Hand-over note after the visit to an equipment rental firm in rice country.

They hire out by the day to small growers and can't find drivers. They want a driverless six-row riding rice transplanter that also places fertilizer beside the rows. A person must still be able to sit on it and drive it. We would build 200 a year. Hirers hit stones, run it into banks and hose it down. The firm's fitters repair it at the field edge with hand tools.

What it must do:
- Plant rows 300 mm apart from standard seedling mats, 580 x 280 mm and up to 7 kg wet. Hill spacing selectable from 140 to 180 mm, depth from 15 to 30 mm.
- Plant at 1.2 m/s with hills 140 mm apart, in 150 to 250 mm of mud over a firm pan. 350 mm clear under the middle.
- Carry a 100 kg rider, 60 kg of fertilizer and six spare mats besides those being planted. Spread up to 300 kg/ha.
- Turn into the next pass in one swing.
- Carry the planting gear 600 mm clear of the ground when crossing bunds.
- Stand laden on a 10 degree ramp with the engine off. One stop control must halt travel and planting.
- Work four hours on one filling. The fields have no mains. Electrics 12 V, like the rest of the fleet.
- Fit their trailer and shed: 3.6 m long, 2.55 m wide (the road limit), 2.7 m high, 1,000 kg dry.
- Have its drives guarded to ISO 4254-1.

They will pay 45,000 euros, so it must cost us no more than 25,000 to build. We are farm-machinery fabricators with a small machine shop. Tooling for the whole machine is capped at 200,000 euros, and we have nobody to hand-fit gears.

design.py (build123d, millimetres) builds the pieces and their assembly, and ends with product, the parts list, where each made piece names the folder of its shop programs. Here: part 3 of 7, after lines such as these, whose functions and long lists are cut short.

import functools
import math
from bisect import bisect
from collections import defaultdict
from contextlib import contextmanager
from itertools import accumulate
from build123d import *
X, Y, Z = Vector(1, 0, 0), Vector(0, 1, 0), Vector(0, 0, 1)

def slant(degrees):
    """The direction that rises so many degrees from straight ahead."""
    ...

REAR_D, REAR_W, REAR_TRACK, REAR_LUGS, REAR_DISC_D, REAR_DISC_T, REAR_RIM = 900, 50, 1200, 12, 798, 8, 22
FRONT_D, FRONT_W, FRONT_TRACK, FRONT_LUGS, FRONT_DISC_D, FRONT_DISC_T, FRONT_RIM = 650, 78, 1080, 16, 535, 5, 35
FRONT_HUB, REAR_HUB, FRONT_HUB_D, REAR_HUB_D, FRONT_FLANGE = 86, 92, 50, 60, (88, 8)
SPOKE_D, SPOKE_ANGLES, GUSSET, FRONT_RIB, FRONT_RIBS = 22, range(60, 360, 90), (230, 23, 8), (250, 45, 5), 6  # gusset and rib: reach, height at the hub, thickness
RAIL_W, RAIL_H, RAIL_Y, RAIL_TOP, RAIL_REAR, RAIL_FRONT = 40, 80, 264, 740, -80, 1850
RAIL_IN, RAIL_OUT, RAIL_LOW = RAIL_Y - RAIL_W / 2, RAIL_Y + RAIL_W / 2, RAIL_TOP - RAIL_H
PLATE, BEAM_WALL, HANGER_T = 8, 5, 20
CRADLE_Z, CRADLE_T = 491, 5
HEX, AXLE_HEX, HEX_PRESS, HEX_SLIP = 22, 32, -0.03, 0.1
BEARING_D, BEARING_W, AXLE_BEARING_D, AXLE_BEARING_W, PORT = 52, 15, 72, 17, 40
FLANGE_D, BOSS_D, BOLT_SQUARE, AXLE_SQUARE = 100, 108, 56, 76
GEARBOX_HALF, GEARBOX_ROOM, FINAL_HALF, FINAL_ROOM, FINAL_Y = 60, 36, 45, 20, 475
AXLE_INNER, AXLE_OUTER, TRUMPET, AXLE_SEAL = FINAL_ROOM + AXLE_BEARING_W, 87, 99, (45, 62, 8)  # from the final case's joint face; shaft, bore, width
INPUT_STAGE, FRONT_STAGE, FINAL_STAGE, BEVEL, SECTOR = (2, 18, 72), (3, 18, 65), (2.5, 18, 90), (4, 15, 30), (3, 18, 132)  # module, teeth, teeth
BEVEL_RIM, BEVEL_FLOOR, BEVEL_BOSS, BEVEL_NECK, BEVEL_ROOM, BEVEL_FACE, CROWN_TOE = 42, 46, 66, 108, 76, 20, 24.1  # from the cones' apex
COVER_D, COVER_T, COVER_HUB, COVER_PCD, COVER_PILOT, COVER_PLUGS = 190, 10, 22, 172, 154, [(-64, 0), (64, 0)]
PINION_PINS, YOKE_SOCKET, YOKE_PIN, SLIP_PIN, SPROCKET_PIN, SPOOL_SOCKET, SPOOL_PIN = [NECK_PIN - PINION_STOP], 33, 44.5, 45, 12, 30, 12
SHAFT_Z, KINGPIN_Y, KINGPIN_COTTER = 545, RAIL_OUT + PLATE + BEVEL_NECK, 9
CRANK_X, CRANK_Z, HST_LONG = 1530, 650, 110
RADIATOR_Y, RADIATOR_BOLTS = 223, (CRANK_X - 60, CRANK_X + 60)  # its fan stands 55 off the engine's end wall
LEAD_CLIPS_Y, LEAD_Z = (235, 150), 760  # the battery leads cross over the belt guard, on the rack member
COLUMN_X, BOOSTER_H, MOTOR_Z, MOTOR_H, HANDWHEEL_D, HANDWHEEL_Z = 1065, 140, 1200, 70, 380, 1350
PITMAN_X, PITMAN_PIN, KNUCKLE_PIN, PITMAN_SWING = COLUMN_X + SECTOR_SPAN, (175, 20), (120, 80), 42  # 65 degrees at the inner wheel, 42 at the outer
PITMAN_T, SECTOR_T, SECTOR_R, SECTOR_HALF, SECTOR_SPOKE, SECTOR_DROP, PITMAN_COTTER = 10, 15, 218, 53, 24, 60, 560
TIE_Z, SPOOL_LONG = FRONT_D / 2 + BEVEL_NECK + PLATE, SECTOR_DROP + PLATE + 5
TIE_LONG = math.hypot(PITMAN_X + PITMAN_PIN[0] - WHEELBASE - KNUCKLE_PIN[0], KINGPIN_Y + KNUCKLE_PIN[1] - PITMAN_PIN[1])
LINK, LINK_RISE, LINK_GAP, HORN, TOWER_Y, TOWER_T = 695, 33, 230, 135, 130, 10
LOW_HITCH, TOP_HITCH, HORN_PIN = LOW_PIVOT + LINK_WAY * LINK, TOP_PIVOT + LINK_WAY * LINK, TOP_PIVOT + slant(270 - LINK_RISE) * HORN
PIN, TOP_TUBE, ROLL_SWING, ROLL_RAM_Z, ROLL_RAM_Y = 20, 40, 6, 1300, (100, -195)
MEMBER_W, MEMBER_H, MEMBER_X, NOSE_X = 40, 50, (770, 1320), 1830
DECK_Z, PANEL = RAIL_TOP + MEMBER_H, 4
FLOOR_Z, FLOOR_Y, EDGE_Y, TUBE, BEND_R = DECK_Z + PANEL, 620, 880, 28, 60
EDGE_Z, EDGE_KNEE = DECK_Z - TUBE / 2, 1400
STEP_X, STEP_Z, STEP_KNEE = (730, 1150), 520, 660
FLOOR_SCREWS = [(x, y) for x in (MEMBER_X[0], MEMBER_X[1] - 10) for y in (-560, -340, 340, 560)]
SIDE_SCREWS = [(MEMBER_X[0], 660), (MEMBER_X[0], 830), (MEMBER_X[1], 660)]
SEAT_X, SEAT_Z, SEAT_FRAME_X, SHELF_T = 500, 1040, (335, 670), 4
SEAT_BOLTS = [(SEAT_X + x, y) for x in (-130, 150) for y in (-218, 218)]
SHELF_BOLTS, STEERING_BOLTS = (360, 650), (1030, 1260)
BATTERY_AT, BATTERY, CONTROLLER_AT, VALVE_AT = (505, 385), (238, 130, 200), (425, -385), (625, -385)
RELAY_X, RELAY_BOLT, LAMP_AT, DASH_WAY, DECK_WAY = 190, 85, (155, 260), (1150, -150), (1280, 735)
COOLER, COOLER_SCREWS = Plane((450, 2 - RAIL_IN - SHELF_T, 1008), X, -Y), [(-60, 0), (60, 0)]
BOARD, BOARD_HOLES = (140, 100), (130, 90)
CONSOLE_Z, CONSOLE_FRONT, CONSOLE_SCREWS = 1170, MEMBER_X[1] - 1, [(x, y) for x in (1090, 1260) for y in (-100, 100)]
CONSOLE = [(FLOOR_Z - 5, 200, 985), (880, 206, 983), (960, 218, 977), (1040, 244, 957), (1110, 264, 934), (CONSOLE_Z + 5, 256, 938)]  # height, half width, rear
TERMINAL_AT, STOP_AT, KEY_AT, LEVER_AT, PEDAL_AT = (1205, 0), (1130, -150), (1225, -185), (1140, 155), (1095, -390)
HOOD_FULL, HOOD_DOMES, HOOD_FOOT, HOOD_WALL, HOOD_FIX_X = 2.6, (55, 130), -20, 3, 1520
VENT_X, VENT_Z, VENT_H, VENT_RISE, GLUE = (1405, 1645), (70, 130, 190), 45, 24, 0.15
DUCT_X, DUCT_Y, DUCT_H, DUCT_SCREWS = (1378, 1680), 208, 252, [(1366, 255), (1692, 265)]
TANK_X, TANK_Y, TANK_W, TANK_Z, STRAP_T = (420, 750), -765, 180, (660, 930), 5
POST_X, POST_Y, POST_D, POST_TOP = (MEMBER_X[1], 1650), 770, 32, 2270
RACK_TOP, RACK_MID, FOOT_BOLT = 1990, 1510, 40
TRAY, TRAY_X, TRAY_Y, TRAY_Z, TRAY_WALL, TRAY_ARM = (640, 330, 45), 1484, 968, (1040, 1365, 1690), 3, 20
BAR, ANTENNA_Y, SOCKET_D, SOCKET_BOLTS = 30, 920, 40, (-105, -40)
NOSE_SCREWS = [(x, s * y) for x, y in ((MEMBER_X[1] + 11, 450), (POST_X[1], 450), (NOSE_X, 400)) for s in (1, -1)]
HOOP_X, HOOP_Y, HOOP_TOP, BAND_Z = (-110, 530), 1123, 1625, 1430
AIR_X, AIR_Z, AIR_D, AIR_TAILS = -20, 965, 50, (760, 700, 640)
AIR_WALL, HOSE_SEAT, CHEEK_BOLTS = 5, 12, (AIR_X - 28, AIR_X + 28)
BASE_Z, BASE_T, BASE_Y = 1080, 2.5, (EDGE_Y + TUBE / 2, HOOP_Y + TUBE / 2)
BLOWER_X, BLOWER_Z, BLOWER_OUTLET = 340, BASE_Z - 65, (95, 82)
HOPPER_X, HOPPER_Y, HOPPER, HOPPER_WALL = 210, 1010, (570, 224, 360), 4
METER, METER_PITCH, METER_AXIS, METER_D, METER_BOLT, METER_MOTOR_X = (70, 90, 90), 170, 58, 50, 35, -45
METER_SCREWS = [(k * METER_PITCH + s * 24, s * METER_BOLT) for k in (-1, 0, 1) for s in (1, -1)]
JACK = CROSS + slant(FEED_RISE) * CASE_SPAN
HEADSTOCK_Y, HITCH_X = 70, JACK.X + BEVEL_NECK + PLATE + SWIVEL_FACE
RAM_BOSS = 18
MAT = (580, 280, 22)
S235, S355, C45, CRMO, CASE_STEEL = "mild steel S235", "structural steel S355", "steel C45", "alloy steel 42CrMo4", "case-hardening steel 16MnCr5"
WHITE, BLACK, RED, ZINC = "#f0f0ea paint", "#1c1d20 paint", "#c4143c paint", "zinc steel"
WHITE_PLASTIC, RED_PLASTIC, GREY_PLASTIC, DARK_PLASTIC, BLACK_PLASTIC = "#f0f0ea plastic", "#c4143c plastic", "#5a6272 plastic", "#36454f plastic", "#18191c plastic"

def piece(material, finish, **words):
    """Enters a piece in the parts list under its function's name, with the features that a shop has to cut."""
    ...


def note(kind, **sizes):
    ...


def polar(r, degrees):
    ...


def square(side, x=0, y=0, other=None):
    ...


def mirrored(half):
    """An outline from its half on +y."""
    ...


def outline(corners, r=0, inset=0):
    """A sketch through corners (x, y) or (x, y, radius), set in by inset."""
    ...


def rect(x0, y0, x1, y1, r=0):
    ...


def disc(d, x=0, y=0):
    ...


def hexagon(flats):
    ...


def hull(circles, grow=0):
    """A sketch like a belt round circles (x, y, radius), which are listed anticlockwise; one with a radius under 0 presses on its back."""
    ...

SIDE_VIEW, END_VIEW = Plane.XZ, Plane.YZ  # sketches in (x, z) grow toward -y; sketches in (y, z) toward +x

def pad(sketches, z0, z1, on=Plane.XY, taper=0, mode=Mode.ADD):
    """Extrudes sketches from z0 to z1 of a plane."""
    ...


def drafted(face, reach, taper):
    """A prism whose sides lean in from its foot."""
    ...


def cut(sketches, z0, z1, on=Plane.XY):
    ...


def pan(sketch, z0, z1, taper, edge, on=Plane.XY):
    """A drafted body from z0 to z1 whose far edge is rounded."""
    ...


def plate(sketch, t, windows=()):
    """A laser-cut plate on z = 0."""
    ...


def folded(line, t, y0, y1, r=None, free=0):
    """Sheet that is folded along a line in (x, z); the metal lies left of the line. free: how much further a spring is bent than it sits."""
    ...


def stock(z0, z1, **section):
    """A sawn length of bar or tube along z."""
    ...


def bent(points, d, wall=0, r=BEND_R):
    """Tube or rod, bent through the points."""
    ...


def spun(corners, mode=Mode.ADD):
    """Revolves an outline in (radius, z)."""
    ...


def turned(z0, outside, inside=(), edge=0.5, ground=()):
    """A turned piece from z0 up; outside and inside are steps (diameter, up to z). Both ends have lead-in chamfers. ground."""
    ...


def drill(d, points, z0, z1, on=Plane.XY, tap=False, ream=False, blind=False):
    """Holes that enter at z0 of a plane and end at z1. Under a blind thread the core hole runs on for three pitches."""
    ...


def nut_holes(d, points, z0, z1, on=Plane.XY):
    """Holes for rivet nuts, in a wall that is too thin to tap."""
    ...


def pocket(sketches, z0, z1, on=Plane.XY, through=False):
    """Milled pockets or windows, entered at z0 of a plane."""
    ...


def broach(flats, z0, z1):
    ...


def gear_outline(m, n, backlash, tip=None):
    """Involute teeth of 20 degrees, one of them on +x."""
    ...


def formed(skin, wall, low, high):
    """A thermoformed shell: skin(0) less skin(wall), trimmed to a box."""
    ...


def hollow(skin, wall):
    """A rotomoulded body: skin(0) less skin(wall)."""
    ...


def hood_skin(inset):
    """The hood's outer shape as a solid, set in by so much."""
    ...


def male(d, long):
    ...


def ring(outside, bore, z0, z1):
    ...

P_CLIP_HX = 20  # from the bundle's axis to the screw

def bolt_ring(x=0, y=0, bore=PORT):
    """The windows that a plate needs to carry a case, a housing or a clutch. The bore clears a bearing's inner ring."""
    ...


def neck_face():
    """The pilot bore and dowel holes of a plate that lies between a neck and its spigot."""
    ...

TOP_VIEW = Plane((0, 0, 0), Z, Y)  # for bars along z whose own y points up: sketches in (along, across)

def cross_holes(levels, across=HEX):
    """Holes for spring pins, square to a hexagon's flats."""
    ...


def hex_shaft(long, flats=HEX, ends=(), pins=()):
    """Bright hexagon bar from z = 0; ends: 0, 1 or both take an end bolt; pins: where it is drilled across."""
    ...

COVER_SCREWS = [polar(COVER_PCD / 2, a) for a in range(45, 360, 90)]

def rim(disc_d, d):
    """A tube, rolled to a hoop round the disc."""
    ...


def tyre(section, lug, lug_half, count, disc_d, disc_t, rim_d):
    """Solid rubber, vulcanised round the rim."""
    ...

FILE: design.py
@piece(S235, "#4b4640 paint")
def make_front_rim():
    with BuildPart() as part:
        rim(FRONT_DISC_D, FRONT_RIM)
    return part.part


@piece(S235, "#4b4640 paint")
def make_rear_spoke():
    with BuildPart() as part:
        stock(REAR_HUB_D / 2, 355, type="tube", d=SPOKE_D, wall=2.5)
    return part.part


@piece(S355, "#4b4640 paint")
def make_spoke_gusset():
    """Stands on a spoke, and leads its side moment into the hub."""
    with BuildPart() as part:
        reach, high, t = GUSSET
        plate(outline([(REAR_HUB_D / 2, 0), (reach, 0), (reach, 3), (REAR_HUB_D / 2, high)]), t)
    return part.part


@piece(S355, "#4b4640 paint")
def make_rear_hub():
    with BuildPart() as part:
        turned(0, [(AXLE_SEAL[0], 16), (70, REAR_TRACK / 2 - REAR_DISC_T / 2 - FINAL_Y - AXLE_OUTER), (REAR_HUB_D, REAR_HUB)], [(AXLE_HEX - 0.5, REAR_HUB)])
        broach(AXLE_HEX + HEX_SLIP, 0, REAR_HUB)
    return part.part


@piece("rubber NR", "#35322f rubber")
def make_rear_tyre():
    with BuildPart() as part:
        r = REAR_D / 2
        tyre([(r - 64, 5), (r - 58, REAR_W / 2, 10), (r - 28, REAR_W / 2, 14), (r - 14, 0)], rect(r - 78, -11, r, 11, 7), 62, REAR_LUGS, REAR_DISC_D, REAR_DISC_T, REAR_RIM)
    return part.part


@piece(S355, "#4b4640 paint")
def make_front_disc():
    with BuildPart() as part:
        plate(disc(FRONT_DISC_D), FRONT_DISC_T, [disc(FRONT_HUB_D + 0.4)])
    return part.part


@piece(S355, "#4b4640 paint")
def make_front_rib():
    """Braces the disc's inner face to the hub, over its flange."""
    with BuildPart() as part:
        (reach, high, t), (d, step) = FRONT_RIB, FRONT_FLANGE
        plate(outline([(FRONT_HUB_D / 2, step), (d / 2, step), (d / 2, 0), (reach, 0), (reach, 6), (FRONT_HUB_D / 2, high)]), t)
    return part.part


@piece(S355, "#4b4640 paint")
def make_front_hub():
    with BuildPart() as part:
        shoulder = FRONT_TRACK / 2 - FRONT_DISC_T / 2 - KINGPIN_Y - BEVEL_FLOOR - BEARING_W
        turned(0, [(32, 12), (FRONT_HUB_D, shoulder - FRONT_FLANGE[1]), (FRONT_FLANGE[0], shoulder), (FRONT_HUB_D, FRONT_HUB)], [(27, 26), (HEX - 0.5, FRONT_HUB)])
        broach(HEX + HEX_SLIP, 26, FRONT_HUB)
    return part.part


@piece("rubber NR", "#35322f rubber")
def make_front_tyre():
    with BuildPart() as part:
        r = FRONT_D / 2
        tyre([(r - 70, 5), (r - 60, FRONT_W / 2 - 7, 18), (r - 21, FRONT_W / 2 - 7, 20), (r - 13, 0)], rect(r - 46, -10, r, 10, 7), FRONT_W / 2, FRONT_LUGS, FRONT_DISC_D, FRONT_DISC_T, FRONT_RIM)
    return part.part


# ---------------------------------------------------------------- steering

BOOSTER = "hydraulic steering torque generator (orbital motor with rotary valve), 60 N m, hexagon 22"
STEERING_MOTOR = "hollow-shaft autosteer motor 12 V 100 W, 10 N m, 100 rpm, with encoder and CAN driver"


@piece(S355, ZINC)
def make_knuckle_arm():
    with BuildPart() as part:
        plate(hull([(0, 0, 54), (*KNUCKLE_PIN, 16)]), PLATE, bolt_ring()[1:])
        neck_face()
        drill(10, [KNUCKLE_PIN], PLATE, 0, tap=True)
    return part.part


@piece(S355, ZINC)
def make_tie_rod():
    with BuildPart() as part:
        plate(outline(mirrored([(-15, 15, 14), (25, 15, 10), (50, 9, 20), (TIE_LONG - 50, 9, 20), (TIE_LONG - 25, 15, 10), (TIE_LONG + 15, 15, 14)])), 10)
        drill(12, [(0, 0), (TIE_LONG, 0)], 10, 0, ream=True)
    return part.part


@piece("bronze", "bronze", bought="bronze thrust washer 12 x 24 x 1.8", grams=5)
def make_thrust_washer():
    with BuildPart() as part:
        ring(24, disc(12.2), 0, 1.8)
    return part.part


@piece(S355, BLACK)
def make_pitman_arm():
    with BuildPart() as part:
        x, y = PITMAN_PIN
        plate(hull([(0, 0, 28), (x, -y, 16), (x, y, 16)]), PITMAN_T, [hexagon(HEX + 0.3)])
        drill(10, [(x, y), (x, -y)], PITMAN_T, 0, tap=True)
    return part.part


@piece(CRMO, BLACK)
def make_pitman_shaft():
    with BuildPart() as part:
        stock(TIE_Z - 18, RAIL_TOP + PLATE + BEARING_W, type="hex", af=HEX)
        drill(6, [(0, PITMAN_COTTER)], HEX / 2, -HEX / 2, SIDE_VIEW)
    return part.part


@piece(S235, ZINC)
def make_pitman_tube():
    """Stands on the lower bearing: the sector rests on it, and the shaft hangs on its pin."""
    with BuildPart() as part:
        stock(CRADLE_Z, RAIL_TOP - SECTOR_DROP, type="tube", d=32, wall=3)
        drill(6, [(0, PITMAN_COTTER)], 16, -16, SIDE_VIEW)
    return part.part


@piece(S235, ZINC)
def make_sector_spacer():
    with BuildPart() as part:
        stock(RAIL_TOP - SECTOR_DROP + SECTOR_T, RAIL_TOP + PLATE, type="tube", d=32, wall=3)
    return part.part

@piece(C45, "steel")
def make_steering_sector():
    """Toothed inside its rim, so that the wheels turn the way the hand wheel does."""
    with BuildPart() as part:
        m, _, n = SECTOR
        fan = lambda inset, r: outline([(0, 0, r), polar(400, -SECTOR_HALF), polar(400, SECTOR_HALF)], inset=inset)
        gaps = Face(gear_outline(m, n, -0.4, m * (n / 2 + 1.25))) + disc(m * (n - 1.6))
        pad((fan(-SECTOR_SPOKE, 4) & disc(2 * SECTOR_R)).face(), 0, SECTOR_T)
        cut([disc(HEX - 1), ((gaps & fan(0, 0)) - disc(70)).face()], 0, SECTOR_T)
        note("sheet", t=SECTOR_T, line=[(0, 0), (1, 0)], blank=part.part)
        broach(HEX + HEX_PRESS, 0, SECTOR_T)
    return part.part


@piece(S355, BLACK)
def make_steering_plate():
    with BuildPart() as part:
        back, front = STEERING_BOLTS
        windows = [*bolt_ring(COLUMN_X), *bolt_ring(PITMAN_X), *(disc(9, x, s * RAIL_Y) for x in STEERING_BOLTS for s in (1, -1))]
        plate(rect(back - 22, -RAIL_OUT, front + 40, RAIL_OUT, 12), PLATE, windows + [rect(back + 25, s * 70, front - 25, s * 240, 25) for s in (1, -1)])
    return part.part


@piece(S355, BLACK)
def make_steering_stop():
    """The sector meets it at full lock."""
    with BuildPart() as part:
        stock(0, SECTOR_DROP, type="round", d=20)
    return part.part


@piece("cast iron", BLACK, bought=BOOSTER, grams=4800)
def make_booster():
    with BuildPart() as part:
        pad(outline(square(88), 12), 0, BOOSTER_H)
        cut(disc(36.1), 0, BOOSTER_H)
        drill(8, square(BOLT_SQUARE), 0, 18, tap=True)
        drill(8, square(BOLT_SQUARE), BOOSTER_H, BOOSTER_H - 18, tap=True)
    return part.part


@piece("steel", "steel", bought=BOOSTER, grams=900)
def make_booster_spool():
    with BuildPart() as part:
        pad(disc(36), 35 - SPOOL_LONG, BOOSTER_H + SPOOL_PIN + 10)
        pad(hexagon(HEX), 0.5 - SPOOL_LONG, 35 - SPOOL_LONG)
        drill(10, [(0, 0)], 0.5 - SPOOL_LONG, 25 - SPOOL_LONG, tap=True)
        cut(hexagon(HEX), BOOSTER_H - SPOOL_SOCKET, BOOSTER_H + SPOOL_PIN + 10)
        cross_holes([BOOSTER_H + SPOOL_PIN], 36)
    return part.part


@piece(S235, BLACK)
def make_column_tube():
    with BuildPart() as part:
        stock(0, MOTOR_Z - RAIL_TOP - BOOSTER_H - 3 * PLATE, type="tube", d=45, wall=3)
    return part.part


@piece(S235, BLACK)
def make_column_flange():
    with BuildPart() as part:
        plate(disc(FLANGE_D), PLATE, bolt_ring(bore=39))
    return part.part


@piece(S235, BLACK)
def make_motor_flange():
    with BuildPart() as part:
        plate(disc(FLANGE_D), PLATE, [disc(30)])
        drill(8, square(BOLT_SQUARE), PLATE, 0, tap=True)
    return part.part


@piece(CRMO, "steel")
def make_column_shaft():
    with BuildPart() as part:
        hex_shaft(MOTOR_Z + MOTOR_H + 41.5 - RAIL_TOP - PLATE - BOOSTER_H + SPOOL_SOCKET, ends=[1], pins=[SPOOL_SOCKET + SPOOL_PIN])
    return part.part


@piece("aluminium", BLACK, bought=STEERING_MOTOR, grams=3600)
def make_steering_motor():
    with BuildPart() as part:
        spun([(25.05, 0), (85, 0, 10), (85, MOTOR_H, 14), (25.05, MOTOR_H)])
        drill(9, square(BOLT_SQUARE), MOTOR_H, 0)
        cut([disc(15, *p) for p in square(BOLT_SQUARE)], MOTOR_H - 9, MOTOR_H)
    return part.part


@piece("steel", "steel", bought=STEERING_MOTOR, grams=900)
def make_steering_rotor():
    with BuildPart() as part:
        ring(50, hexagon(HEX), 0.5, MOTOR_H + 2)
    return part.part


@piece("PP", "#1d2733 plastic", bought="three-spoke steering wheel 380, hexagon bore 22", grams=1400)
def make_steering_wheel():
    with BuildPart() as part:
        r, high = HANDWHEEL_D / 2 - 15, HANDWHEEL_Z - MOTOR_Z - MOTOR_H - 2
        spun([(0, 0), (36, 0), (50, 52, 6), (26, 52), (26, 40), (0, 40)])
        with Locations((0, 0, high)):
            Torus(r, 15, rotation=(0, 0, 20))
        for a in (60, 180, 300):
            pad(outline([(36, 22), (r, high - 9), (r, high + 3), (34, 44)]), -12, 12, SIDE_VIEW.rotated((0, 0, a)))
        cut(hexagon(HEX), 0, 40)
    return part.part


# ---------------------------------------------------------------- lift

LIFT_RAM = "hydraulic cylinder 40/25 x 200, eye ends for 20 mm pins, 180 bar"
ROLL_RAM = "hydraulic cylinder 25/16 x 100, eye ends for 16 mm pins, 180 bar"
LIFT_SIZES, ROLL_SIZES = (40, 25, PIN, 25, 375, 18, 32, 65), (25, 16, 16, 20, 230, 11, 20, 47)  # bore, rod, pin, eye width, closed, base, piston, gland
FORK_Y = 13


def ram_eye(x, way, pin, wide):
    pad([disc(2 * pin, x), rect(x, -0.8 * pin, x + way * (pin + 4), 0.8 * pin)], -wide / 2, wide / 2, SIDE_VIEW)
    cut(disc(pin + 0.2, x), -wide / 2, wide / 2, SIDE_VIEW)


def ram_ports(bore, rod, pin, wide, closed, base, piston, gland):
    return [Vector(x, 0, bore / 2 + 15) for x in (pin + base + 8, closed - pin - 16 - gland)]


def ram_threads(sizes):
    return [{"male": False, "d": 13.2, "pitch": 1.337, "from": p, "to": p - Z * 12} for p in ram_ports(*sizes)]  # G1/4


def ram_barrel(*sizes):
    """The pin lies along y; the rod leaves toward +x."""
    bore, rod, pin, wide, closed, base, _, gland = sizes
    r, neck, front = bore / 2 + 5, pin + 4, closed - pin - 16
    wall = [(neck, 0), (neck, r - 2), (neck + 2, r), (front - 10, r), (front - 10, r - 1), (front - 8.5, r - 1), (front - 8.5, r), (front - 2, r), (front, r - 2), (front, 0)]
    revolve(outline(wall), Axis.X)
    for port in ram_ports(*sizes):
        pad(disc(21.2, port.X), 0, port.Z)
        cut(disc(13.2, port.X), port.Z - 12, port.Z)
    cut(disc(bore), neck + base, front - gland, END_VIEW)
    cut(disc(rod + 0.1), neck + base, front, END_VIEW)
    ram_eye(0, 1, pin, wide)


def ram_rod(bore, rod, pin, wide, closed, base, piston, gland):
    """Drawn closed."""
    pad(disc(bore - 0.1), pin + 4 + base, pin + 4 + base + piston, END_VIEW)
    pad(disc(rod), pin + 4 + base, closed - pin - 2, END_VIEW)
    ram_eye(closed, -1, pin, wide)


@piece("steel", BLACK, bought=LIFT_RAM, grams=2583, threads=ram_threads(LIFT_SIZES))
def make_lift_barrel():
    with BuildPart() as part:
        ram_barrel(*LIFT_SIZES)
    return part.part


@piece("steel, hard chromed", "chrome", bought=LIFT_RAM, grams=1660)
def make_lift_rod():
    with BuildPart() as part:
        ram_rod(*LIFT_SIZES)
    return part.part


@piece("steel", BLACK, bought=ROLL_RAM, grams=952, threads=ram_threads(ROLL_SIZES))
def make_roll_barrel():
    with BuildPart() as part:
        ram_barrel(*ROLL_SIZES)
    return part.part


@piece("steel, hard chromed", "chrome", bought=ROLL_RAM, grams=477)
def make_roll_rod():
    with BuildPart() as part:
        ram_rod(*ROLL_SIZES)
    return part.part


@piece(S355, BLACK)
def make_lower_link():
    with BuildPart() as part:
        stock(-28, LINK + 28, type="box", w=50, h=30, wall=4)
        drill(25, [(0, 0), (LINK, 0)], 15, -15, TOP_VIEW, ream=True)
    return part.part


@piece("phosphor bronze", "bronze")
def make_link_bush():
    with BuildPart() as part:
        turned(0, [(34, 4), (25.06, 34.7)], [(PIN + 0.1, 34.7)])
    return part.part


@piece(S355, BLACK)
def make_top_link_plate():
    """A bell crank: the cylinder pushes the horn."""
    with BuildPart() as part:
        corners = [(-30, 30, 28), (-28, -HORN - 25, 22), (26, -HORN - 25, 22), (130, -60, 80), (LINK + 28, -26, 24), (LINK + 28, 28, 24)]
        plate(outline(corners), PLATE, [disc(TOP_TUBE + 0.4), disc(TOP_TUBE + 0.4, LINK)])
        drill(PIN, [(0, -HORN)], PLATE, 0, ream=True)
        drill(5, [(LINK / 3 + s * 25, 0) for s in (1, -1)], PLATE, 0, tap=True)
    return part.part


@piece(S355, BLACK)
def make_top_link_tube():
    """A bush at each end carries the pin; the bore between them holds grease."""
    with BuildPart() as part:
        half = TOWER_Y - 4.15
        stock(-half, half, type="tube", d=TOP_TUBE, wall=8)
        for s in (1, -1):
            drill(25, [(0, 0)], s * half, s * (half - 33), ream=True, blind=True)
        drill(6, [(0, 0)], TOP_TUBE / 2, 9, END_VIEW, tap=True)
    return part.part


@piece(C45, "steel")
def make_link_pin():
    with BuildPart() as part:
        long = 2 * (TOWER_Y + TOWER_T) - 0.2
        stock(0, long, type="round", d=PIN)
        drill(10, [(0, 0)], 0, 24, tap=True, blind=True)
        drill(10, [(0, 0)], long, long - 24, tap=True, blind=True)
    return part.part


@piece(CRMO, "steel")
def make_ram_pin():
    with BuildPart() as part:
        long = 2 * (FORK_Y + PLATE) - 0.2
        turned(-8, [(PIN + 7, 0), (PIN - 0.05, long)])
        drill(10, [(0, 0)], long, long - 24, tap=True, blind=True)
    return part.part


@piece(S355, BLACK)
def make_hitch_cheek():
    with BuildPart() as part:
        back = HITCH_X + PLATE - LOW_HITCH.X
        plate(outline([(back, -50), (30, -30, 22), (30, LINK_GAP + 30, 25), (back, LINK_GAP + 30)]), TOWER_T)
        drill(16, [(0, 0)], TOWER_T, 0, tap=True)
        drill(PIN + 0.03, [(0, LINK_GAP)], TOWER_T, 0, ream=True)
    return part.part


@piece(S355, BLACK)
def make_hitch_plate():
    with BuildPart() as part:
        half = TOWER_Y + TOWER_T + 8
        plate(rect(-half, -98, half, TOP_HITCH.Z + 36 - JACK.Z, 15), PLATE, [disc(COVER_PILOT + 0.2), rect(-100, 110, 70, 235, 20), disc(14, ROLL_RAM_Y[0], ROLL_RAM_Z - JACK.Z)])
        drill(8, COVER_SCREWS, PLATE, 0, tap=True)
    return part.part


@piece(S355, BLACK)
def make_ram_boss():
    with BuildPart() as part:
        turned(0, [(30, RAM_BOSS)])
        drill(12, [(0, 0)], RAM_BOSS, 0, tap=True)
    return part.part


# ---------------------------------------------------------------- deck frame


def member(y0, y1, screws, rails, posts):
    """A deck member across the machine; screws: (y, forward of its middle)."""
    top = MEMBER_H / 2
    stock(y0, y1, type="box", w=MEMBER_W, h=MEMBER_H, wall=3)
    nut_holes(6, [(y, -x) for y, x in screws], top, top - 3, TOP_VIEW)
    drill(16, [(y, 0) for y in rails], top, top - 3, TOP_VIEW)
    drill(9, [(y, 0) for y in rails], -top, -top + 3, TOP_VIEW)
    if posts:
        nut_holes(8, [(y + s * FOOT_BOLT, 0) for y in posts for s in (1, -1)], top, top - 3, TOP_VIEW)


def cope(d, point, along):
    """Notches a tube's end to lie on another."""
    drill(d, [(0, 0)], -20, 20, Plane(point, z_dir=along))


EDGE_END = (POST_X[1] - MEMBER_W / 2, POST_Y - 30)


@piece(S235, WHITE)
def make_rear_member():
    with BuildPart() as part:
        half, x = EDGE_Y - TUBE / 2, MEMBER_X[0]
        member(-half, half, [(y, 0) for u, y in FLOOR_SCREWS + mirrored(SIDE_SCREWS) if u == x], (-RAIL_Y, RAIL_Y), ())
        for way in (1, -1):
            nut_holes(6, [(TANK_Y, 0)], way * MEMBER_H / 2, way * (MEMBER_H / 2 - 3), TOP_VIEW)
    return part.part


@piece(S235, WHITE)
def make_rack_member():
    with BuildPart() as part:
        half, x = EDGE_Y - TUBE / 2, MEMBER_X[1]
        member(-half, half, [(y, u - x) for u, y in FLOOR_SCREWS + NOSE_SCREWS + mirrored(SIDE_SCREWS) if abs(u - x) < 20], (-RAIL_Y, RAIL_Y), (-POST_Y, POST_Y))
        nut_holes(6, [(LEAD_Z + P_CLIP_HX + MEMBER_H / 2 - DECK_Z, y) for y in LEAD_CLIPS_Y], -MEMBER_W / 2, 4 - MEMBER_W / 2, END_VIEW)
    return part.part


@piece(S235, WHITE)
def make_outrigger():
    with BuildPart() as part:
        member(RAIL_IN, POST_Y + 60, [(y, 0) for u, y in NOSE_SCREWS if u == POST_X[1] and y > 0], (RAIL_Y,), (POST_Y,))
    return part.part


@piece(S235, WHITE)
def make_nose_member():
    with BuildPart() as part:
        member(-520, 520, [(y, 0) for u, y in NOSE_SCREWS if u == NOSE_X], (-RAIL_Y, RAIL_Y), ())
    return part.part


@piece(S235, WHITE)
def make_deck_stringer():
    with BuildPart() as part:
        stock(MEMBER_X[0] + MEMBER_W / 2, MEMBER_X[1] - MEMBER_W / 2, type="box", w=50, h=25, wall=2)
    return part.part


@piece(S235, WHITE)
def make_nose_stringer():
    # Carries the walkway beside the hood
    with BuildPart() as part:
        stock(POST_X[0] + MEMBER_W / 2, POST_X[1] - MEMBER_W / 2, type="box", w=50, h=25, wall=2)
    return part.part


@piece(S235, WHITE)
def make_floor_plate():
    # Carries the rider under the plastic floor
    with BuildPart() as part:
        ways = [disc(130, COLUMN_X), disc(64, *DASH_WAY), disc(20, *PEDAL_AT), *(disc(16, *p) for p in CONSOLE_SCREWS + either_side(PEDAL_AT, (0, 62)))]
        plate(rect(MEMBER_X[0] + MEMBER_W / 2, 14 - FLOOR_Y, MEMBER_X[1] - MEMBER_W / 2, FLOOR_Y - 14), 3, ways + [disc(26, x, s * RAIL_Y) for x in STEERING_BOLTS for s in (1, -1)])
    return part.part


@piece(S235, WHITE)
def make_edge_tube():
    with BuildPart() as part:
        bent([(STEP_X[0] - 20, EDGE_Y, 0), (EDGE_KNEE, EDGE_Y, 0), (EDGE_END[0] - 65, EDGE_END[1], 0), (*EDGE_END, 0)], TUBE, 2)
    return part.part


@piece(S235, WHITE)
def make_step_hoop():
    with BuildPart() as part:
        back, front = STEP_X
        bent([(back, 0, EDGE_Z - 6), (back, 0, STEP_KNEE), (back + 55, 0, STEP_Z), (front - 30, 0, STEP_Z), (front, 0, STEP_KNEE), (front, 0, EDGE_Z - 6)], 25, 2, 50)
        for x in STEP_X:
            cope(TUBE, (x, 0, EDGE_Z), X)
    return part.part


@piece(S235, WHITE)
def make_step_tread():
    with BuildPart() as part:
        folded([(-38, -18), (-38, 0), (38, 0), (38, -18)], 2, -128, 128)
        cut([rect(s * 16, y, s * 24, y + 36, 3.9) for y in range(-114, 100, 48) for s in (1, -1)], 0, 2)
    return part.part


@piece(S235, WHITE)
def make_foot_pad():
    with BuildPart() as part:
        plate(rect(-20, -FOOT_BOLT - 14, 20, FOOT_BOLT + 14, 6), PLATE, [disc(9, 0, -FOOT_BOLT), disc(9, 0, FOOT_BOLT), disc(10)])
    return part.part


@piece(S355, WHITE)
def make_air_post():
    with BuildPart() as part:
        stock(RAIL_TOP + PLATE, AIR_Z - 16, type="tube", d=RAIL_W, wall=5)
        cope(AIR_D, (0, 0, AIR_Z), Y)
    return part.part


@piece(S355, WHITE)
def make_post_cheek():
    # Leads a hopper's overhanging weight into the side of the rail
    with BuildPart() as part:
        corners = [(AIR_X + s * x, z) for s in (1, -1) for x, z in [(50, RAIL_LOW + 15), (50, RAIL_TOP + 20), (16, RAIL_TOP + 100)][::s]]
        plate(outline(corners, 8), PLATE, [disc(10.5, x, RAIL_TOP - RAIL_H / 2) for x in CHEEK_BOLTS])
    return part.part


@piece(S235, WHITE)
def make_air_pipe():
    """Carries a hopper, and brings it the blower's air."""
    with BuildPart() as part:
        stock(RAIL_IN - 10, BASE_Y[1] + 10, type="tube", d=AIR_D, wall=AIR_WALL)
        drill(20, [(y, 0) for y in AIR_TAILS], AIR_D / 2, 15, TOP_VIEW, tap=True)
        drill(20, [(0, BASE_Y[0] - BLOWER_OUTLET[1])], AIR_D / 2, -AIR_D / 2, END_VIEW, tap=True)
    return part.part


@piece("rubber EPDM", "#f0f0ea rubber", bought="rubber tube plug for 50 x 5", grams=30)
def make_pipe_plug():
    with BuildPart() as part:
        turned(-12, [(AIR_D - 2 * AIR_WALL + 0.8, 0), (AIR_D, 5)], edge=1)
    return part.part


@piece("PA6", WHITE_PLASTIC, bought="blanking plug M20 x 1.5", grams=4, threads=male(20, 6))
def make_hole_plug():
    with BuildPart() as part:
        turned(-6, [(20, 1)])
        pad(hexagon(24), 0, 4)
    return part.part


@piece("PA6", BLACK_PLASTIC, bought="hose coupling M20 x 1.5 with clamping nut, for hose 20 to 24", grams=10, threads=male(20, 6))
def make_hose_coupling():
    with BuildPart() as part:
        turned(-6, [(20, 1), (23, 4), (29, 28)], [(16, HOSE_SEAT), (24.2, 28)])
        pad(hexagon(24) - disc(16), 0, 4)
    return part.part


@piece(S235, WHITE)
def make_hopper_base():
    """Its own x lies across the machine, outward; its y runs from the middle of the hopper."""
    with BuildPart() as part:
        (inner, outer), low, half = BASE_Y, AIR_Z + AIR_D / 2, (HOOP_X[1] - HOOP_X[0]) / 2 + 22
        folded([(inner + BASE_T, low), (inner + BASE_T, BASE_Z - BASE_T), (outer + 4, BASE_Z - BASE_T), (outer + 4, low)], BASE_T, -half, half)
        motor = square(2 * METER_BOLT, HOPPER_Y, other=2 * (HOPPER_X - METER_MOTOR_X))
        cut([disc(6.6, *p) for p in [(HOPPER_Y + y, -x) for x, y in METER_SCREWS] + motor], BASE_Z, BASE_Z - BASE_T)
        cut([disc(6.6, s * (BLOWER_X - HOPPER_X + y), BLOWER_Z) for y in (-70, 70) for s in (1, -1)], inner, inner + BASE_T, END_VIEW)
    return part.part


@piece(S235, WHITE)
def make_inner_hoop():
    """The handrail: it runs on down to the step."""
    with BuildPart() as part:
        back, front = HOOP_X
        bent([(back, 0, 1000), (back, 0, HOOP_TOP), (front, 0, HOOP_TOP), (front, 0, 900), (STEP_X[0] - 62, 0, 715), (STEP_X[0] - 12.5, 0, 715)], TUBE, 2)
    return part.part


@piece(S235, WHITE)
def make_outer_hoop():
    """One end of the cage: up from the base, and across to the handrail."""
    with BuildPart() as part:
        high = HOOP_TOP - BEND_R - 13
        bent([(0, HOOP_Y, BASE_Z), (0, HOOP_Y, high), (0, EDGE_Y + 6, high)], 25, 2, 50)
        cope(TUBE, (0, EDGE_Y, high), Z)
    return part.part


@piece(S235, WHITE)
def make_hopper_band():
    with BuildPart() as part:
        stock(HOOP_X[0], HOOP_X[1], type="round", d=10)
    return part.part


# ---------------------------------------------------------------- covers


def shell_pan(corners, r, z0, z1, taper, edge):
    """The skin of a drafted pan, as a function of how far it is set in."""
    return lambda inset: pan(outline(corners, r, inset / math.cos(math.radians(taper))), z0, z1 - inset, taper, edge - inset)


def closed_pan(corners, r, levels, tapers, edges, on=Plane.XY):
    """The skin of a closed body: two pans that meet at the middle one of three levels."""
    low, parting, high = levels
    return lambda inset: pan(outline(corners, r, inset), parting, low + inset, tapers[0], edges[0] - inset, on).fuse(pan(outline(corners, r, inset), parting, high - inset, tapers[1], edges[1] - inset, on))


def hood_patch(sketch, z0, z1, on, thick, slots=()):
    """A panel that lies on the hood, on a bed of adhesive."""
    over = hood_skin(-thick - GLUE) & drafted(on.location * Pos(0, 0, z0) * sketch, on.z_dir * (z1 - z0), 1)
    for slot in slots:
        over -= drafted(on.location * Pos(0, 0, z1) * slot, on.z_dir * (z0 - z1), 1)
    add(over - hood_skin(-GLUE))
    note("patch", over=over, skin=hood_skin(-thick - GLUE), under=hood_skin(-GLUE))


def hood_spot(point, way):
    """Where a line from the point meets the hood's outside, and the normal there."""
    return min(hood_skin(0).find_intersection_points(Axis(point, way)), key=lambda hit: (hit[0] - Vector(point)).length)


def vent(low):
    """A louvre in the hood's flank, from this height at its front end."""
    rear, front = VENT_X
    return outline([(rear, low + VENT_RISE), (front, low), (front, low + VENT_H), (rear, low + VENT_H + VENT_RISE)], 19)


def grille(side):
    frame = outline([(1662, 48), (1695, 195), (1652, 275), (1382, 305), (1388, 72)], 22)
    hood_patch(frame, -side * 200, -side * 340, SIDE_VIEW, 3, [vent(z) for z in VENT_Z])


def hatch(long, wide):
    """A lid over an opening in the rear cover."""
    plate(outline(square(long + 4 * HATCH_LAP, other=wide + 2 * HATCH_LAP), 45), PANEL, [disc(5.5, s * (long / 2 + HATCH_LAP)) for s in (1, -1)])


def headlamp(side):
    hood_patch(outline([(side * 112, 205), (side * 186, 196), (side * 196, 335), (side * 160, 325)], 10), 1600, 1950, END_VIEW, 5)


COVER_X, COVER_Y = (30, MEMBER_X[0] - MEMBER_W / 2 - 2), 525
HATCHES, HATCH_LAP = {"Oil hatch": ((165, -365), (150, 150)), "Battery hatch": ((BATTERY_AT[0] - 2, 357), (290, 166))}, 10  # middle and size of the opening
MARKER_KNEE, MARKER_TOP = Vector(0, 0, 150), Vector(-100, 0, 650)
TRAY_SCREWS = [(s * (POST_X[1] - POST_X[0] + 50) / 2, y) for s in (1, -1) for y in (-100, 100)]


@piece("ASA", "#a8405f plastic")
def make_floor_panel():
    """Ribbed for grip."""
    with BuildPart() as part:
        back, front = MEMBER_X[0] - MEMBER_W / 2, MEMBER_X[1]

        def skin(inset):
            ribs = [p for x in range(805, 970, 32) for p in ((x - 13, PANEL, 3), (x - 6, PANEL + 3, 7), (x + 6, PANEL + 3, 7), (x + 13, PANEL, 3))]
            profile = outline([(back - 30, -20), (back - 30, PANEL), *ribs, (front + 30, PANEL), (front + 30, -20)], inset=inset)
            return Solid.extrude((SIDE_VIEW.location * Pos(0, 0, FLOOR_Y + 30)) * profile, Y * 2 * (FLOOR_Y + 30))
        formed(skin, PANEL, (back, -FLOOR_Y, 0), (front, FLOOR_Y, 20))
        pocket([disc(124, COLUMN_X), disc(50, *DASH_WAY)], PANEL, 0, through=True)
        drill(6.6, [*FLOOR_SCREWS, PEDAL_AT], PANEL, 0)
        drill(5.3, CONSOLE_SCREWS, PANEL, 0)
        nut_holes(5, either_side(PEDAL_AT, (0, 62)), PANEL, 0)
    return part.part


@piece(S355, "#a50f38 paint")
def make_side_deck():
    """Open lattice, so that mud falls through."""
    with BuildPart() as part:
        back, outer, post = MEMBER_X[0] - MEMBER_W / 2, EDGE_Y - 6, POST_X[0]
        corners = [(back, FLOOR_Y + 22), (EDGE_END[0] - 10, FLOOR_Y + 22), (EDGE_END[0] - 10, EDGE_END[1] - 6), (EDGE_END[0] - 67, EDGE_END[1] - 6), (EDGE_KNEE - 2, outer, 50), (back, outer)]
        notch = [(back, -TANK_Y + 34), (back + 44, -TANK_Y + 34), (back + 44, -TANK_Y - 34), (back, -TANK_Y - 34)]
        slots = [rect(-32, -5, 32, 5).rotate(Axis.Z, -50).moved(Pos(x, y)) for x in range(830, 1240, 36) for y in (692, 758, 824)]
        plate(outline(corners + notch, 4), 3, [*slots, disc(20, *DECK_WAY), rect(post - 23, POST_Y - 58, post + 23, POST_Y + 58, 5), *(disc(6.6, *p) for p in SIDE_SCREWS)])
    return part.part


@piece("ASA", WHITE_PLASTIC)
def make_front_deck():
    """With the bumper as its skirt."""
    with BuildPart() as part:
        back = MEMBER_X[1] + 1
        skin = shell_pan(mirrored([(back - 120, FLOOR_Y + 14), (1860, FLOOR_Y + 14, 110), (1975, 230, 300)]), 40, -125, PANEL, 5, 22)
        formed(skin, PANEL, (back, -700, -100), (2000, 700, 20))
        pocket(outline(mirrored([(back + 34, 255, 70), (1805, 255, 130)])), 0, PANEL, through=True)
        pocket([rect(x - 24, s * 590, x + 24, s * 660, 10.5) for x in POST_X for s in (1, -1)], -100, PANEL, through=True)
        pocket([Pos(1922, s * 400) * Rot(0, 0, s * 16) * rect(-35, -22, 35, 22, 10.5) for s in (1, -1)], -100, -28)  # the notches in the bumper
        drill(6.6, NOSE_SCREWS, PANEL, 0)
        nut_holes(5, [(HOOD_FIX_X + x, s * 345) for x in (-30, 30) for s in (1, -1)] + [(1925, s * 26) for s in (1, -1)] + DUCT_SCREWS, PANEL, 0)
    return part.part


@piece("ASA", WHITE_PLASTIC)
def make_hood():
    with BuildPart() as part:
        rear, front = VENT_X  # the slot behind each louvre is cut with a hole saw in a jig
        slots = [(x, z + VENT_H / 2 + VENT_RISE * (front - x) / (front - rear)) for z in VENT_Z for x in range(rear + 20, front, 25)]
        formed(hood_skin, HOOD_WALL, (1200, -400, 0.3), (1950, 400, 600))
        for s in (1, -1):
            drill(50, slots, s * 318, s * 235, SIDE_VIEW)
            point, normal = hood_spot((HOOD_FIX_X, s * 400, 30), Y)
            nut_holes(5, [(0, 0)], 0, -5, Plane(point, z_dir=normal))
            point, normal = hood_spot((2000, s * LAMP_AT[0], LAMP_AT[1]), X)
            drill(8, [(0, 0)], 0.5, -6, Plane(point, z_dir=normal))
    return part.part


@piece(S235, WHITE)
def make_hood_bracket():
    with BuildPart() as part:
        point, normal = hood_spot((HOOD_FIX_X, 400, 30), Y)
        lean = normal.Z / normal.Y
        folded([(point.Y - 14 * lean, 44), (point.Y + 30 * lean, 0), (358, 0)], 2, -42, 42)
        cut([disc(5.3, 345, y) for y in (-30, 30)], 0, 2)
        cut(disc(5.3), -1, 3, Plane((point.Y, 0, 30), z_dir=(1, 0, lean)))
    return part.part


@piece(S235, BLACK)
def make_radiator_duct():
    # Parts the cold air behind the left grille from the hot air round the engine
    with BuildPart() as part:
        rear, front = DUCT_X
        edge = lambda x, z: round(hood_spot((x, 400, z), Y)[0].Y) - HOOD_WALL - 6
        folded([(rear - 20, 0), (rear, 0), (rear, DUCT_H), (front, DUCT_H), (front, 0), (front + 20, 0)], 1.5, DUCT_Y, 280)
        for x, toe in ((rear, rear - 20), (front, front + 20)):
            side = [(edge(toe, 0), -1), (edge(toe, 0), 10), (edge(x, 20), 20), *((edge(x, z), z - 10) for z in (130, 195, DUCT_H)), (edge(x, DUCT_H), 300)]
            cut(outline([(300, -1), *side, (300, 300)]), x - 21, x + 21, END_VIEW)
        top = [(rear + 20, edge(rear, DUCT_H)), *((x, edge(x, DUCT_H)) for x in range(rear + 45, front - 40, 65)), (front - 20, edge(front, DUCT_H))]
        cut([outline([(rear + 20, 300), *top, (front - 20, 300)]), disc(46, CRANK_X, RADIATOR_Y)], DUCT_H, DUCT_H + 2)
        cut([disc(5.3, *p) for p in DUCT_SCREWS], 0, 2)
    return part.part


@piece("ASA", "#14161c plastic")
def make_visor():
    with BuildPart() as part:
        hood_patch(outline(mirrored([(1362, 153, 30), (1520, 185, 200), (1775, 93, 30)])), 250, 600, Plane.XY, 3)
    return part.part


@piece("ASA", GREY_PLASTIC)
def make_grille_left():
    with BuildPart() as part:
        grille(1)
    return part.part


@piece("ASA", GREY_PLASTIC)
def make_grille_right():
    with BuildPart() as part:
        grille(-1)
    return part.part


@piece("PC", "#c9d4dc plastic", bought="flat LED headlamp 12 V 18 W, left", grams=180)
def make_headlamp_left():
    with BuildPart() as part:
        headlamp(1)
    return part.part


@piece("PC", "#c9d4dc plastic", bought="flat LED headlamp 12 V 18 W, right", grams=180)
def make_headlamp_right():
    with BuildPart() as part:
        headlamp(-1)
    return part.part


@piece(S235, BLACK)
def make_marker_rod():
    """The sight on the centre line."""
    with BuildPart() as part:
        bent([(0, 0, 4), MARKER_KNEE, MARKER_TOP], 10, r=200)
    return part.part


@piece("PVC", "#d8cc30 plastic", bought="push-on vinyl grip for a 10 mm rod, 18 x 130", grams=28)
def make_marker_tip():
    with BuildPart() as part:
        spun([(5, -124), (9, -124, 2), (9, 6, 5), (0, 6), (0, 0), (5, 0)])
    return part.part


@piece(S235, BLACK)
def make_marker_foot():
    with BuildPart() as part:
        plate(rect(-14, -38, 14, 38, 6), 4, [disc(5.3, 0, 26), disc(5.3, 0, -26)])
    return part.part


@piece("ASA", WHITE_PLASTIC)
def make_rear_cover():
    with BuildPart() as part:
        back, front = COVER_X
        formed(shell_pan(mirrored([(back - 160, COVER_Y), (front, COVER_Y, 130)]), 90, DECK_Z - 25, SEAT_Z + PANEL, 7, 45), PANEL, (back, -600, DECK_Z), (800, 600, 1100))
        pocket(rect(back - 30, -72, 215, 72, 20), SEAT_Z + PANEL, SEAT_Z, through=True)
        drill(9, SEAT_BOLTS, SEAT_Z + PANEL, SEAT_Z)
        for middle, (long, wide) in HATCHES.values():
            pocket(outline(square(long, *middle, wide), 30), SEAT_Z + PANEL, SEAT_Z, through=True)
            nut_holes(5, either_side(middle, (long / 2 + HATCH_LAP, 0)), SEAT_Z + PANEL, SEAT_Z)
    return part.part


@piece("ASA", WHITE_PLASTIC)
def make_oil_hatch():
    with BuildPart() as part:
        hatch(*HATCHES["Oil hatch"][1])
    return part.part


@piece("ASA", WHITE_PLASTIC)
def make_battery_hatch():
    with BuildPart() as part:
        hatch(*HATCHES["Battery hatch"][1])
    return part.part


@piece(S235, BLACK)
def make_seat_frame():
    # A bridge over the lift cylinder, with a shelf on each side. Its own x lies across the machine, its y points back
    with BuildPart() as part:
        (back, front), top, leg = SEAT_FRAME_X, SEAT_Z - SHELF_T, RAIL_IN - 2
        own = lambda points: [(y, -x) for x, y in points]
        folded([(-470, RAIL_TOP), (-leg, RAIL_TOP), (-leg, top), (leg, top), (leg, RAIL_TOP), (470, RAIL_TOP)], SHELF_T, -front, -back)
        cut(rect(-front + 50, RAIL_TOP + 40, -back - 50, top - 45, 30), -300, 300, END_VIEW)
        cut(rect(-170, -front + 55, 170, -back - 55, 30), top, SEAT_Z)
        cut([disc(9, s * RAIL_Y, -x) for x in SHELF_BOLTS for s in (1, -1)], RAIL_TOP, RAIL_TOP + SHELF_T)
        nut_holes(8, own(SEAT_BOLTS), SEAT_Z, top)
        nut_holes(6, [(-COOLER.origin.X - x, COOLER.origin.Z) for x, _ in COOLER_SCREWS], -leg - SHELF_T, -leg, END_VIEW)
        nut_holes(6, own(p for spot, reach in SHELF_UNITS.values() for p in either_side(spot, reach)), RAIL_TOP + SHELF_T, RAIL_TOP)
    return part.part


SHELF_UNITS = {"Battery strap": (BATTERY_AT, (140, 0)), "Controller box": (CONTROLLER_AT, (0, 72)), "Valve block": (VALVE_AT, (0, 62))}
DASH_UNITS = {"Stop button": (STOP_AT, (28, 0)), "Key switch": (KEY_AT, (28, 0)), "Terminal": (TERMINAL_AT, (0, 55)), "Hand lever": (LEVER_AT, (32, 0))}


def either_side(spot, reach):
    return [(spot[0] + s * reach[0], spot[1] + s * reach[1]) for s in (1, -1)]


@piece("foam", "#27404a plastic", bought="pan seat for small tractors, 440 wide", grams=5200)
def make_seat():
    with BuildPart() as part:
        pad(rect(-150, -232, 190, 232, 14), 0, 4)
        add(pan(outline(mirrored([(-170, 185), (215, 204)]), 70), 4, 105, 4, 32))
        add(pan(outline([(-195, 40), (195, 40), (165, 392), (-165, 392)], 70), 0, 75, 5, 28, Plane((-150, 0, 0), Y, slant(11))))
        drill(9, [(x - SEAT_X, y) for x, y in SEAT_BOLTS], 4, 0)
    return part.part


@piece("HDPE", DARK_PLASTIC)
def make_console():
    """Round toward the seat, and flaring up to the dashboard."""
    with BuildPart() as part:
        def skin(inset):
            plans = [Pos(0, 0, z) * outline(mirrored([(rear, half - 8, 0.88 * half), (CONSOLE_FRONT, half, 55)]), inset=inset) for z, half, rear in CONSOLE]
            solid = Solid.make_loft([plan.outer_wire() for plan in plans]) & Solid.extrude(Pos(0, 0, FLOOR_Z + inset) * disc(1000, COLUMN_X), Z * (CONSOLE_Z - FLOOR_Z - 2 * inset))
            for end, r in ((0, 8), (-1, 26)):
                solid = solid.fillet(r - inset, solid.faces().sort_by(Axis.Z)[end].edges())
            return solid
        hollow(skin, 4)
        pocket(disc(106, COLUMN_X), CONSOLE_Z, CONSOLE_Z - 4, through=True)
        pocket([disc(124, COLUMN_X), disc(50, *DASH_WAY)], FLOOR_Z, FLOOR_Z + 4, through=True)
        nut_holes(5, CONSOLE_SCREWS, FLOOR_Z, FLOOR_Z + 4)
        nut_holes(5, [p for spot, reach in DASH_UNITS.values() for p in either_side(spot, reach)], CONSOLE_Z, CONSOLE_Z - 4)
        drill(22, [STOP_AT, KEY_AT, TERMINAL_AT, LEVER_AT, (COLUMN_X, -70)], CONSOLE_Z, CONSOLE_Z - 4)
    return part.part


@piece("PC-ABS", BLACK_PLASTIC, bought="guidance terminal 10 inch with two-antenna RTK receiver, inertial unit and radio, 12 V 15 W, CAN", grams=1700)
def make_terminal():
    with BuildPart() as part:
        screen = Plane((0, 0, 20), Y, slant(-28))
        pad(rect(-16, -66, 16, 66, 6), 0, 4)
        pad(rect(-12, -30, 14, 30, 5), 4, 40)
        add(pan(rect(-135, 8, 135, 165, 16), 8, 36, 4, 6, screen))
        cut(rect(-116, 26, 116, 150, 4), 7, 9.5, screen)
        drill(5.3, [(0, 55), (0, -55)], 4, 0)
    return part.part


@piece("PA6", "#d01818 plastic", bought="flanged emergency stop button 22 mm, two break contacts 12 V 10 A", grams=70)
def make_stop_button():
    with BuildPart() as part:
        pad(rect(-36, -16, 36, 16, 12), 0, 4)
        drill(5.3, [(28, 0), (-28, 0)], 4, 0)
        spun([(0, -35), (11, -35), (11, 0), (15, 0), (15, 16), (20, 16), (20, 30, 7), (0, 30)])
    return part.part

@piece("PA6", BLACK_PLASTIC, bought="flanged key switch 22 mm, off - on - glow - start, 12 V 15 A", grams=90)
def make_key_switch():
    with BuildPart() as part:
        pad(rect(-36, -16, 36, 16, 12), 0, 4)
        drill(5.3, [(28, 0), (-28, 0)], 4, 0)
        spun([(0, -35), (11, -35), (11, 0), (14, 0), (14, 14, 3), (0, 14)])
        pad(outline([(-5, 13), (5, 13), (12, 26, 4), (12, 42, 6), (-12, 42, 6), (-12, 26, 4)]), -2, 2, SIDE_VIEW)
    return part.part


@piece("PA6", BLACK_PLASTIC, bought="travel lever unit with lift buttons, 12 V 0.5 W, CAN", grams=320)
def make_hand_lever():
    with BuildPart() as part:
        pad(rect(-42, -18, 42, 18, 8), 0, 4)
        spun([(0, 4), (17, 4), (7, 30), (7, 55), (17, 62, 5), (17, 110, 12), (0, 110)])
        drill(5.3, [(32, 0), (-32, 0)], 4, 0)
    return part.part


@piece("steel", BLACK, bought="electronic floor pedal, 12 V 0.2 W, CAN", grams=1100)
def make_pedal():
    with BuildPart() as part:
        tread = Plane((-10, 0, 190), Y, slant(125))
        pad(rect(-65, -74, 65, 74, 10), 0, 4)
        pad(rect(-58, -50, 58, 50, 10), 4, 16)
        cut(rect(-48, -40, 48, 40, 5), 6, 16)
        pad(outline([(5, 4), (35, 4), (50, 120, 60), (0, 192), (-16, 182), (28, 115, 45)]), -6, 6, SIDE_VIEW)
        add(pan(rect(-42, -38, 42, 38, 12), -8, 8, 5, 4, tread))
        cut([rect(-34, y - 2, 34, y + 2) for y in range(-24, 25, 12)], 6, 8, tread)
        drill(5.3, [(0, 62), (0, -62)], 4, 0)
    return part.part


@piece("HDPE", BLACK_PLASTIC)
def make_fuel_tank():
    """Holds 13 litres."""
    with BuildPart() as part:
        (back, front), (low, high) = TANK_X, TANK_Z
        hollow(closed_pan([(back, high), (back, low + 110, 60), (back + 110, low, 60), (front, low), (front, high)], 32, (-TANK_W / 2, 0, TANK_W / 2), (0.1, 0.1), (22, 22), SIDE_VIEW), 4)
        pocket(disc(40, front - 70), high, high - 4.5, through=True)
    return part.part


@piece("HDPE", BLACK_PLASTIC, bought="spin-weld filler neck 40 with vented cap and suction pipe", grams=90)
def make_tank_cap():
    with BuildPart() as part:
        turned(-12, [(40, 0), (42, 14), (56, 40)], edge=3)
    return part.part


@piece(S235, BLACK)
def make_tank_strap():
    """Runs round the tank and its filler neck, and draws it against the deck's rear member."""
    with BuildPart() as part:
        (back, front), (low, high) = TANK_X, TANK_Z
        line = [(front + 36, RAIL_TOP), (front, RAIL_TOP), (front, low), (back + 110, low), (back, low + 110), (back, high), (front, high), (front, DECK_Z), (front + 36, DECK_Z)]
        folded(line, STRAP_T, -30, 30)
        drill(42.5, [(front - 70, 0)], high + STRAP_T, high)
        drill(6.6, [(MEMBER_X[0], 0)], DECK_Z + STRAP_T, RAIL_TOP - STRAP_T)
    return part.part


# ---------------------------------------------------------------- supply and control


@piece("PP", BLACK_PLASTIC, bought="starter battery 12 V 45 Ah, with covered terminals and a 100 A fused outlet", grams=12000)
def make_battery():
    with BuildPart() as part:
        pad(rect(-BATTERY[0] / 2, 0, BATTERY[0] / 2, BATTERY[2], 14), -BATTERY[1] / 2, BATTERY[1] / 2, SIDE_VIEW)
        pad([disc(18, x, -40) for x in (-95, 95)], BATTERY[2], BATTERY[2] + 20)
        cut(rect(-150, -20.2, 150, 20.2), BATTERY[2] - 6, BATTERY[2])  # groove for the strap
    return part.part


@piece(S235, ZINC)
def make_battery_strap():
    with BuildPart() as part:
        half, high = BATTERY[0] / 2 + 0.3, BATTERY[2] - 6
        folded([(-half - 32, 0), (-half, 0), (-half, high), (half, high), (half, 0), (half + 32, 0)], 2, -20, 20)
        cut([disc(6.6, s * 140) for s in (1, -1)], 0, 2)
    return part.part


@piece("PA6", BLACK_PLASTIC, bought="sealed fuse and relay box 12 V: 100 A stop relay, four 40 A relays, twelve blade fuses, CAN junction", grams=720)
def make_relay_box():
    with BuildPart() as part:
        pad(rect(-RELAY_BOLT - 12, -20, RELAY_BOLT + 12, 20, 8), 0, 5)
        add(pan(rect(-70, -55, 70, 55, 10), 0, 70, 0.1, 5))
        drill(9, either_side((0, 0), (RELAY_BOLT, 0)), 5, 0)
    return part.part


@piece("steel", BLACK, bought="hydraulic oil tank 9 l with suction strainer G3/4, return filter and breather cap", grams=4600)
def make_oil_tank():
    with BuildPart() as part:
        pad(rect(-RELAY_BOLT - 12, -20, RELAY_BOLT + 12, 20, 8), 0, 5)
        add(pan(rect(-70, -206, 70, 44, 12), 0, 260, 0.1, 8))
        pad(disc(48, -30, -135), 260, 282)
        drill(9, either_side((0, 0), (RELAY_BOLT, 0)), 5, 0)
    return part.part


@piece("aluminium", BLACK, bought="oil cooler 170 x 170, 30 W/K, G1/2, with 12 V 40 W fan", grams=2100)
def make_oil_cooler():
    """Its origin lies between the screws in its top flange."""
    with BuildPart() as part:
        pad(rect(-85, -20, 85, 12, 6), 0, 3)
        pad(rect(-85, -185, 85, -15, 6), 0, 42)
        pad(disc(150, 0, -100), 42, 70)
        cut([rect(x, -165, x + 5, -35) for x in range(-66, 66, 16)], 0, 3)
        drill(6.6, COOLER_SCREWS, 3, 0)
    return part.part


@piece("aluminium", "aluminium", bought="valve block: flow divider, relief at 130 bar, lift and roll valves with load locks, 12 V 18 W coils, P G3/8, T G1/2", grams=3400)
def make_valve_block():
    with BuildPart() as part:
        pad(rect(-40, -72, 40, 72, 5), 0, 8)
        pad(rect(-40, -50, 40, 50, 3), 8, 70)
        pad([disc(34, *p) for p in square(40, other=52)], 70, 125)
        drill(6.6, [(0, 62), (0, -62)], 8, 0)
    return part.part


@piece("aluminium A380", "cast aluminium", bought="flanged die-cast box 170 x 124, IP67, with sealed 35-way plug", grams=520)
def make_controller_box():
    with BuildPart() as part:
        pad(rect(-30, -82, 30, 82, 6), 0, 4)
        pad(rect(-85, -62, 85, 62, 6), 0, 48)
        pad(rect(-25, 14, 25, 40, 4), 85, 104, END_VIEW)
        cut(rect(-73, -58, 73, 58, 3), 4, 48)
        cut(rect(-23, 18, 23, 38, 2), 72, 90, END_VIEW)
        pad([disc(8, *p) for p in square(BOARD_HOLES[0], other=BOARD_HOLES[1])], 4, 12)
        drill(3, square(BOARD_HOLES[0], other=BOARD_HOLES[1]), 12, 3, tap=True)
        drill(4, square(158, other=108), 48, 34, tap=True)
        drill(6.6, [(0, 72), (0, -72)], 4, 0)
    return part.part


@piece("aluminium A380", "cast aluminium", bought="gasketed lid for die-cast box 170 x 124", grams=210)
def make_controller_lid():
    with BuildPart() as part:
        pad(rect(-85, -62, 85, 62, 6), 0, 4)
        drill(4.5, square(158, other=108), 4, 0)
    return part.part


@piece("FR4", "green")
def make_controller_board():
    with BuildPart() as part:
        pad(outline(square(BOARD[0], other=BOARD[1])), 0, 1.6)
        drill(3.2, square(BOARD_HOLES[0], other=BOARD_HOLES[1]), 1.6, 0)
    return part.part


@piece("PBT", BLACK_PLASTIC, bought="sealed inclination sensor 12 V 0.4 W, CAN", grams=70)
def make_tilt_sensor():
    with BuildPart() as part:
        pad(rect(-32, -14, 32, 14, 6), 0, 4)
        pad(rect(-17, -14, 17, 14, 4), 4, 18)
        drill(5.3, [(25, 0), (-25, 0)], 4, 0)
    return part.part


# ---------------------------------------------------------------- spare racks and antennas


def turf(slab, tufts, half, rows):
    """Soil with rows of seedlings: slab and tufts are side views, rows the tufts' places across."""
    pad(slab, -half, half, SIDE_VIEW)
    for k, y in enumerate(rows):
        pad(tufts(k), y - 10, y + 10, SIDE_VIEW)


def blades(spot, start, end, high, row):
    """The side view of one row of seedlings; spot(along, up) gives its points."""
    count = round((end - start) / 26)
    step, tips = (end - start) / count, []
    for k in range(count):
        tips += [spot(start + (k + 0.25 + 0.5 * (row % 2)) * step, high - 9 * ((2 * k + row) % 3)), spot(start + (k + 1) * step, 0.55 * high)]
    return [spot(start, 10), *tips, spot(end, 10)]


SEEDLING_ROWS = [s * y for s in (1, -1) for y in (18, 45, 72, 99, 126)]


@piece(S235, WHITE)
def make_rack_post():
    with BuildPart() as part:
        stock(DECK_Z + PLATE, POST_TOP, type="tube", d=POST_D, wall=3)
        drill(8.5, [(0, POST_TOP + z) for z in SOCKET_BOLTS], POST_D / 2, -POST_D / 2, END_VIEW)
    return part.part


@piece(S235, WHITE)
def make_rack_hoop():
    with BuildPart() as part:
        back, front = POST_X
        bent([(front, 0, DECK_Z + PLATE), (front, 0, RACK_TOP), (back + 7, 0, RACK_TOP)], TUBE, 3)
        cope(POST_D, (back, 0, RACK_TOP), Z)
    return part.part


@piece(S235, WHITE)
def make_rack_rung():
    with BuildPart() as part:
        back, front = POST_X
        stock(back + 9, front - 6, type="tube", d=25, wall=2)
        cope(POST_D, (0, 0, back), Y)
        cope(TUBE, (0, 0, front), Y)
    return part.part


@piece(S235, WHITE)
def make_tray_arm():
    with BuildPart() as part:
        stock(POST_Y - 14, TRAY_Y + 135, type="box", w=TRAY_ARM, h=TRAY_ARM, wall=2)
        drill(3.9, [(TRAY_Y + y, 0) for y in (-100, 100)], TRAY_ARM / 2, TRAY_ARM / 2 - 2, TOP_VIEW)
    return part.part


@piece("ASA", RED_PLASTIC)
def make_spare_tray():
    """Drawn as it lies on the tool, bottom up."""
    with BuildPart() as part:
        long, wide, deep = TRAY
        formed(shell_pan(square(long + 6, other=wide + 6), 26, -deep - 15, 0, 10, 9), TRAY_WALL, (-400, -200, -deep), (400, 200, 10))
        pocket([rect(x - 62, y - 7, x + 62, y + 7, 6.5) for x in (-80, 80) for y in range(-105, 106, 42)], 0, -TRAY_WALL, through=True)
        pocket([rect(s * 95, t * 145, s * 270, t * 185, 8.5) for s in (1, -1) for t in (1, -1)] + [rect(s * 295, -100, s * 340, 100, 8.5) for s in (1, -1)], -deep, -deep + 14)
        drill(5.3, TRAY_SCREWS, 0, -TRAY_WALL)
    return part.part


@piece("soil and seedlings", "#58a01e paint", bought="rice seedling mat 580 x 280", grams=5500, prop=True)
def make_spare_mat():
    with BuildPart() as part:
        long, wide, thick = MAT
        turf(rect(-long / 2, 0, long / 2, thick), lambda row: outline(blades(lambda u, n: (u, n), -long / 2 + 3, long / 2 - 3, 135, row)), wide / 2, SEEDLING_ROWS)
        cut([disc(14, *p) for p in TRAY_SCREWS], 0, 5)
    return part.part
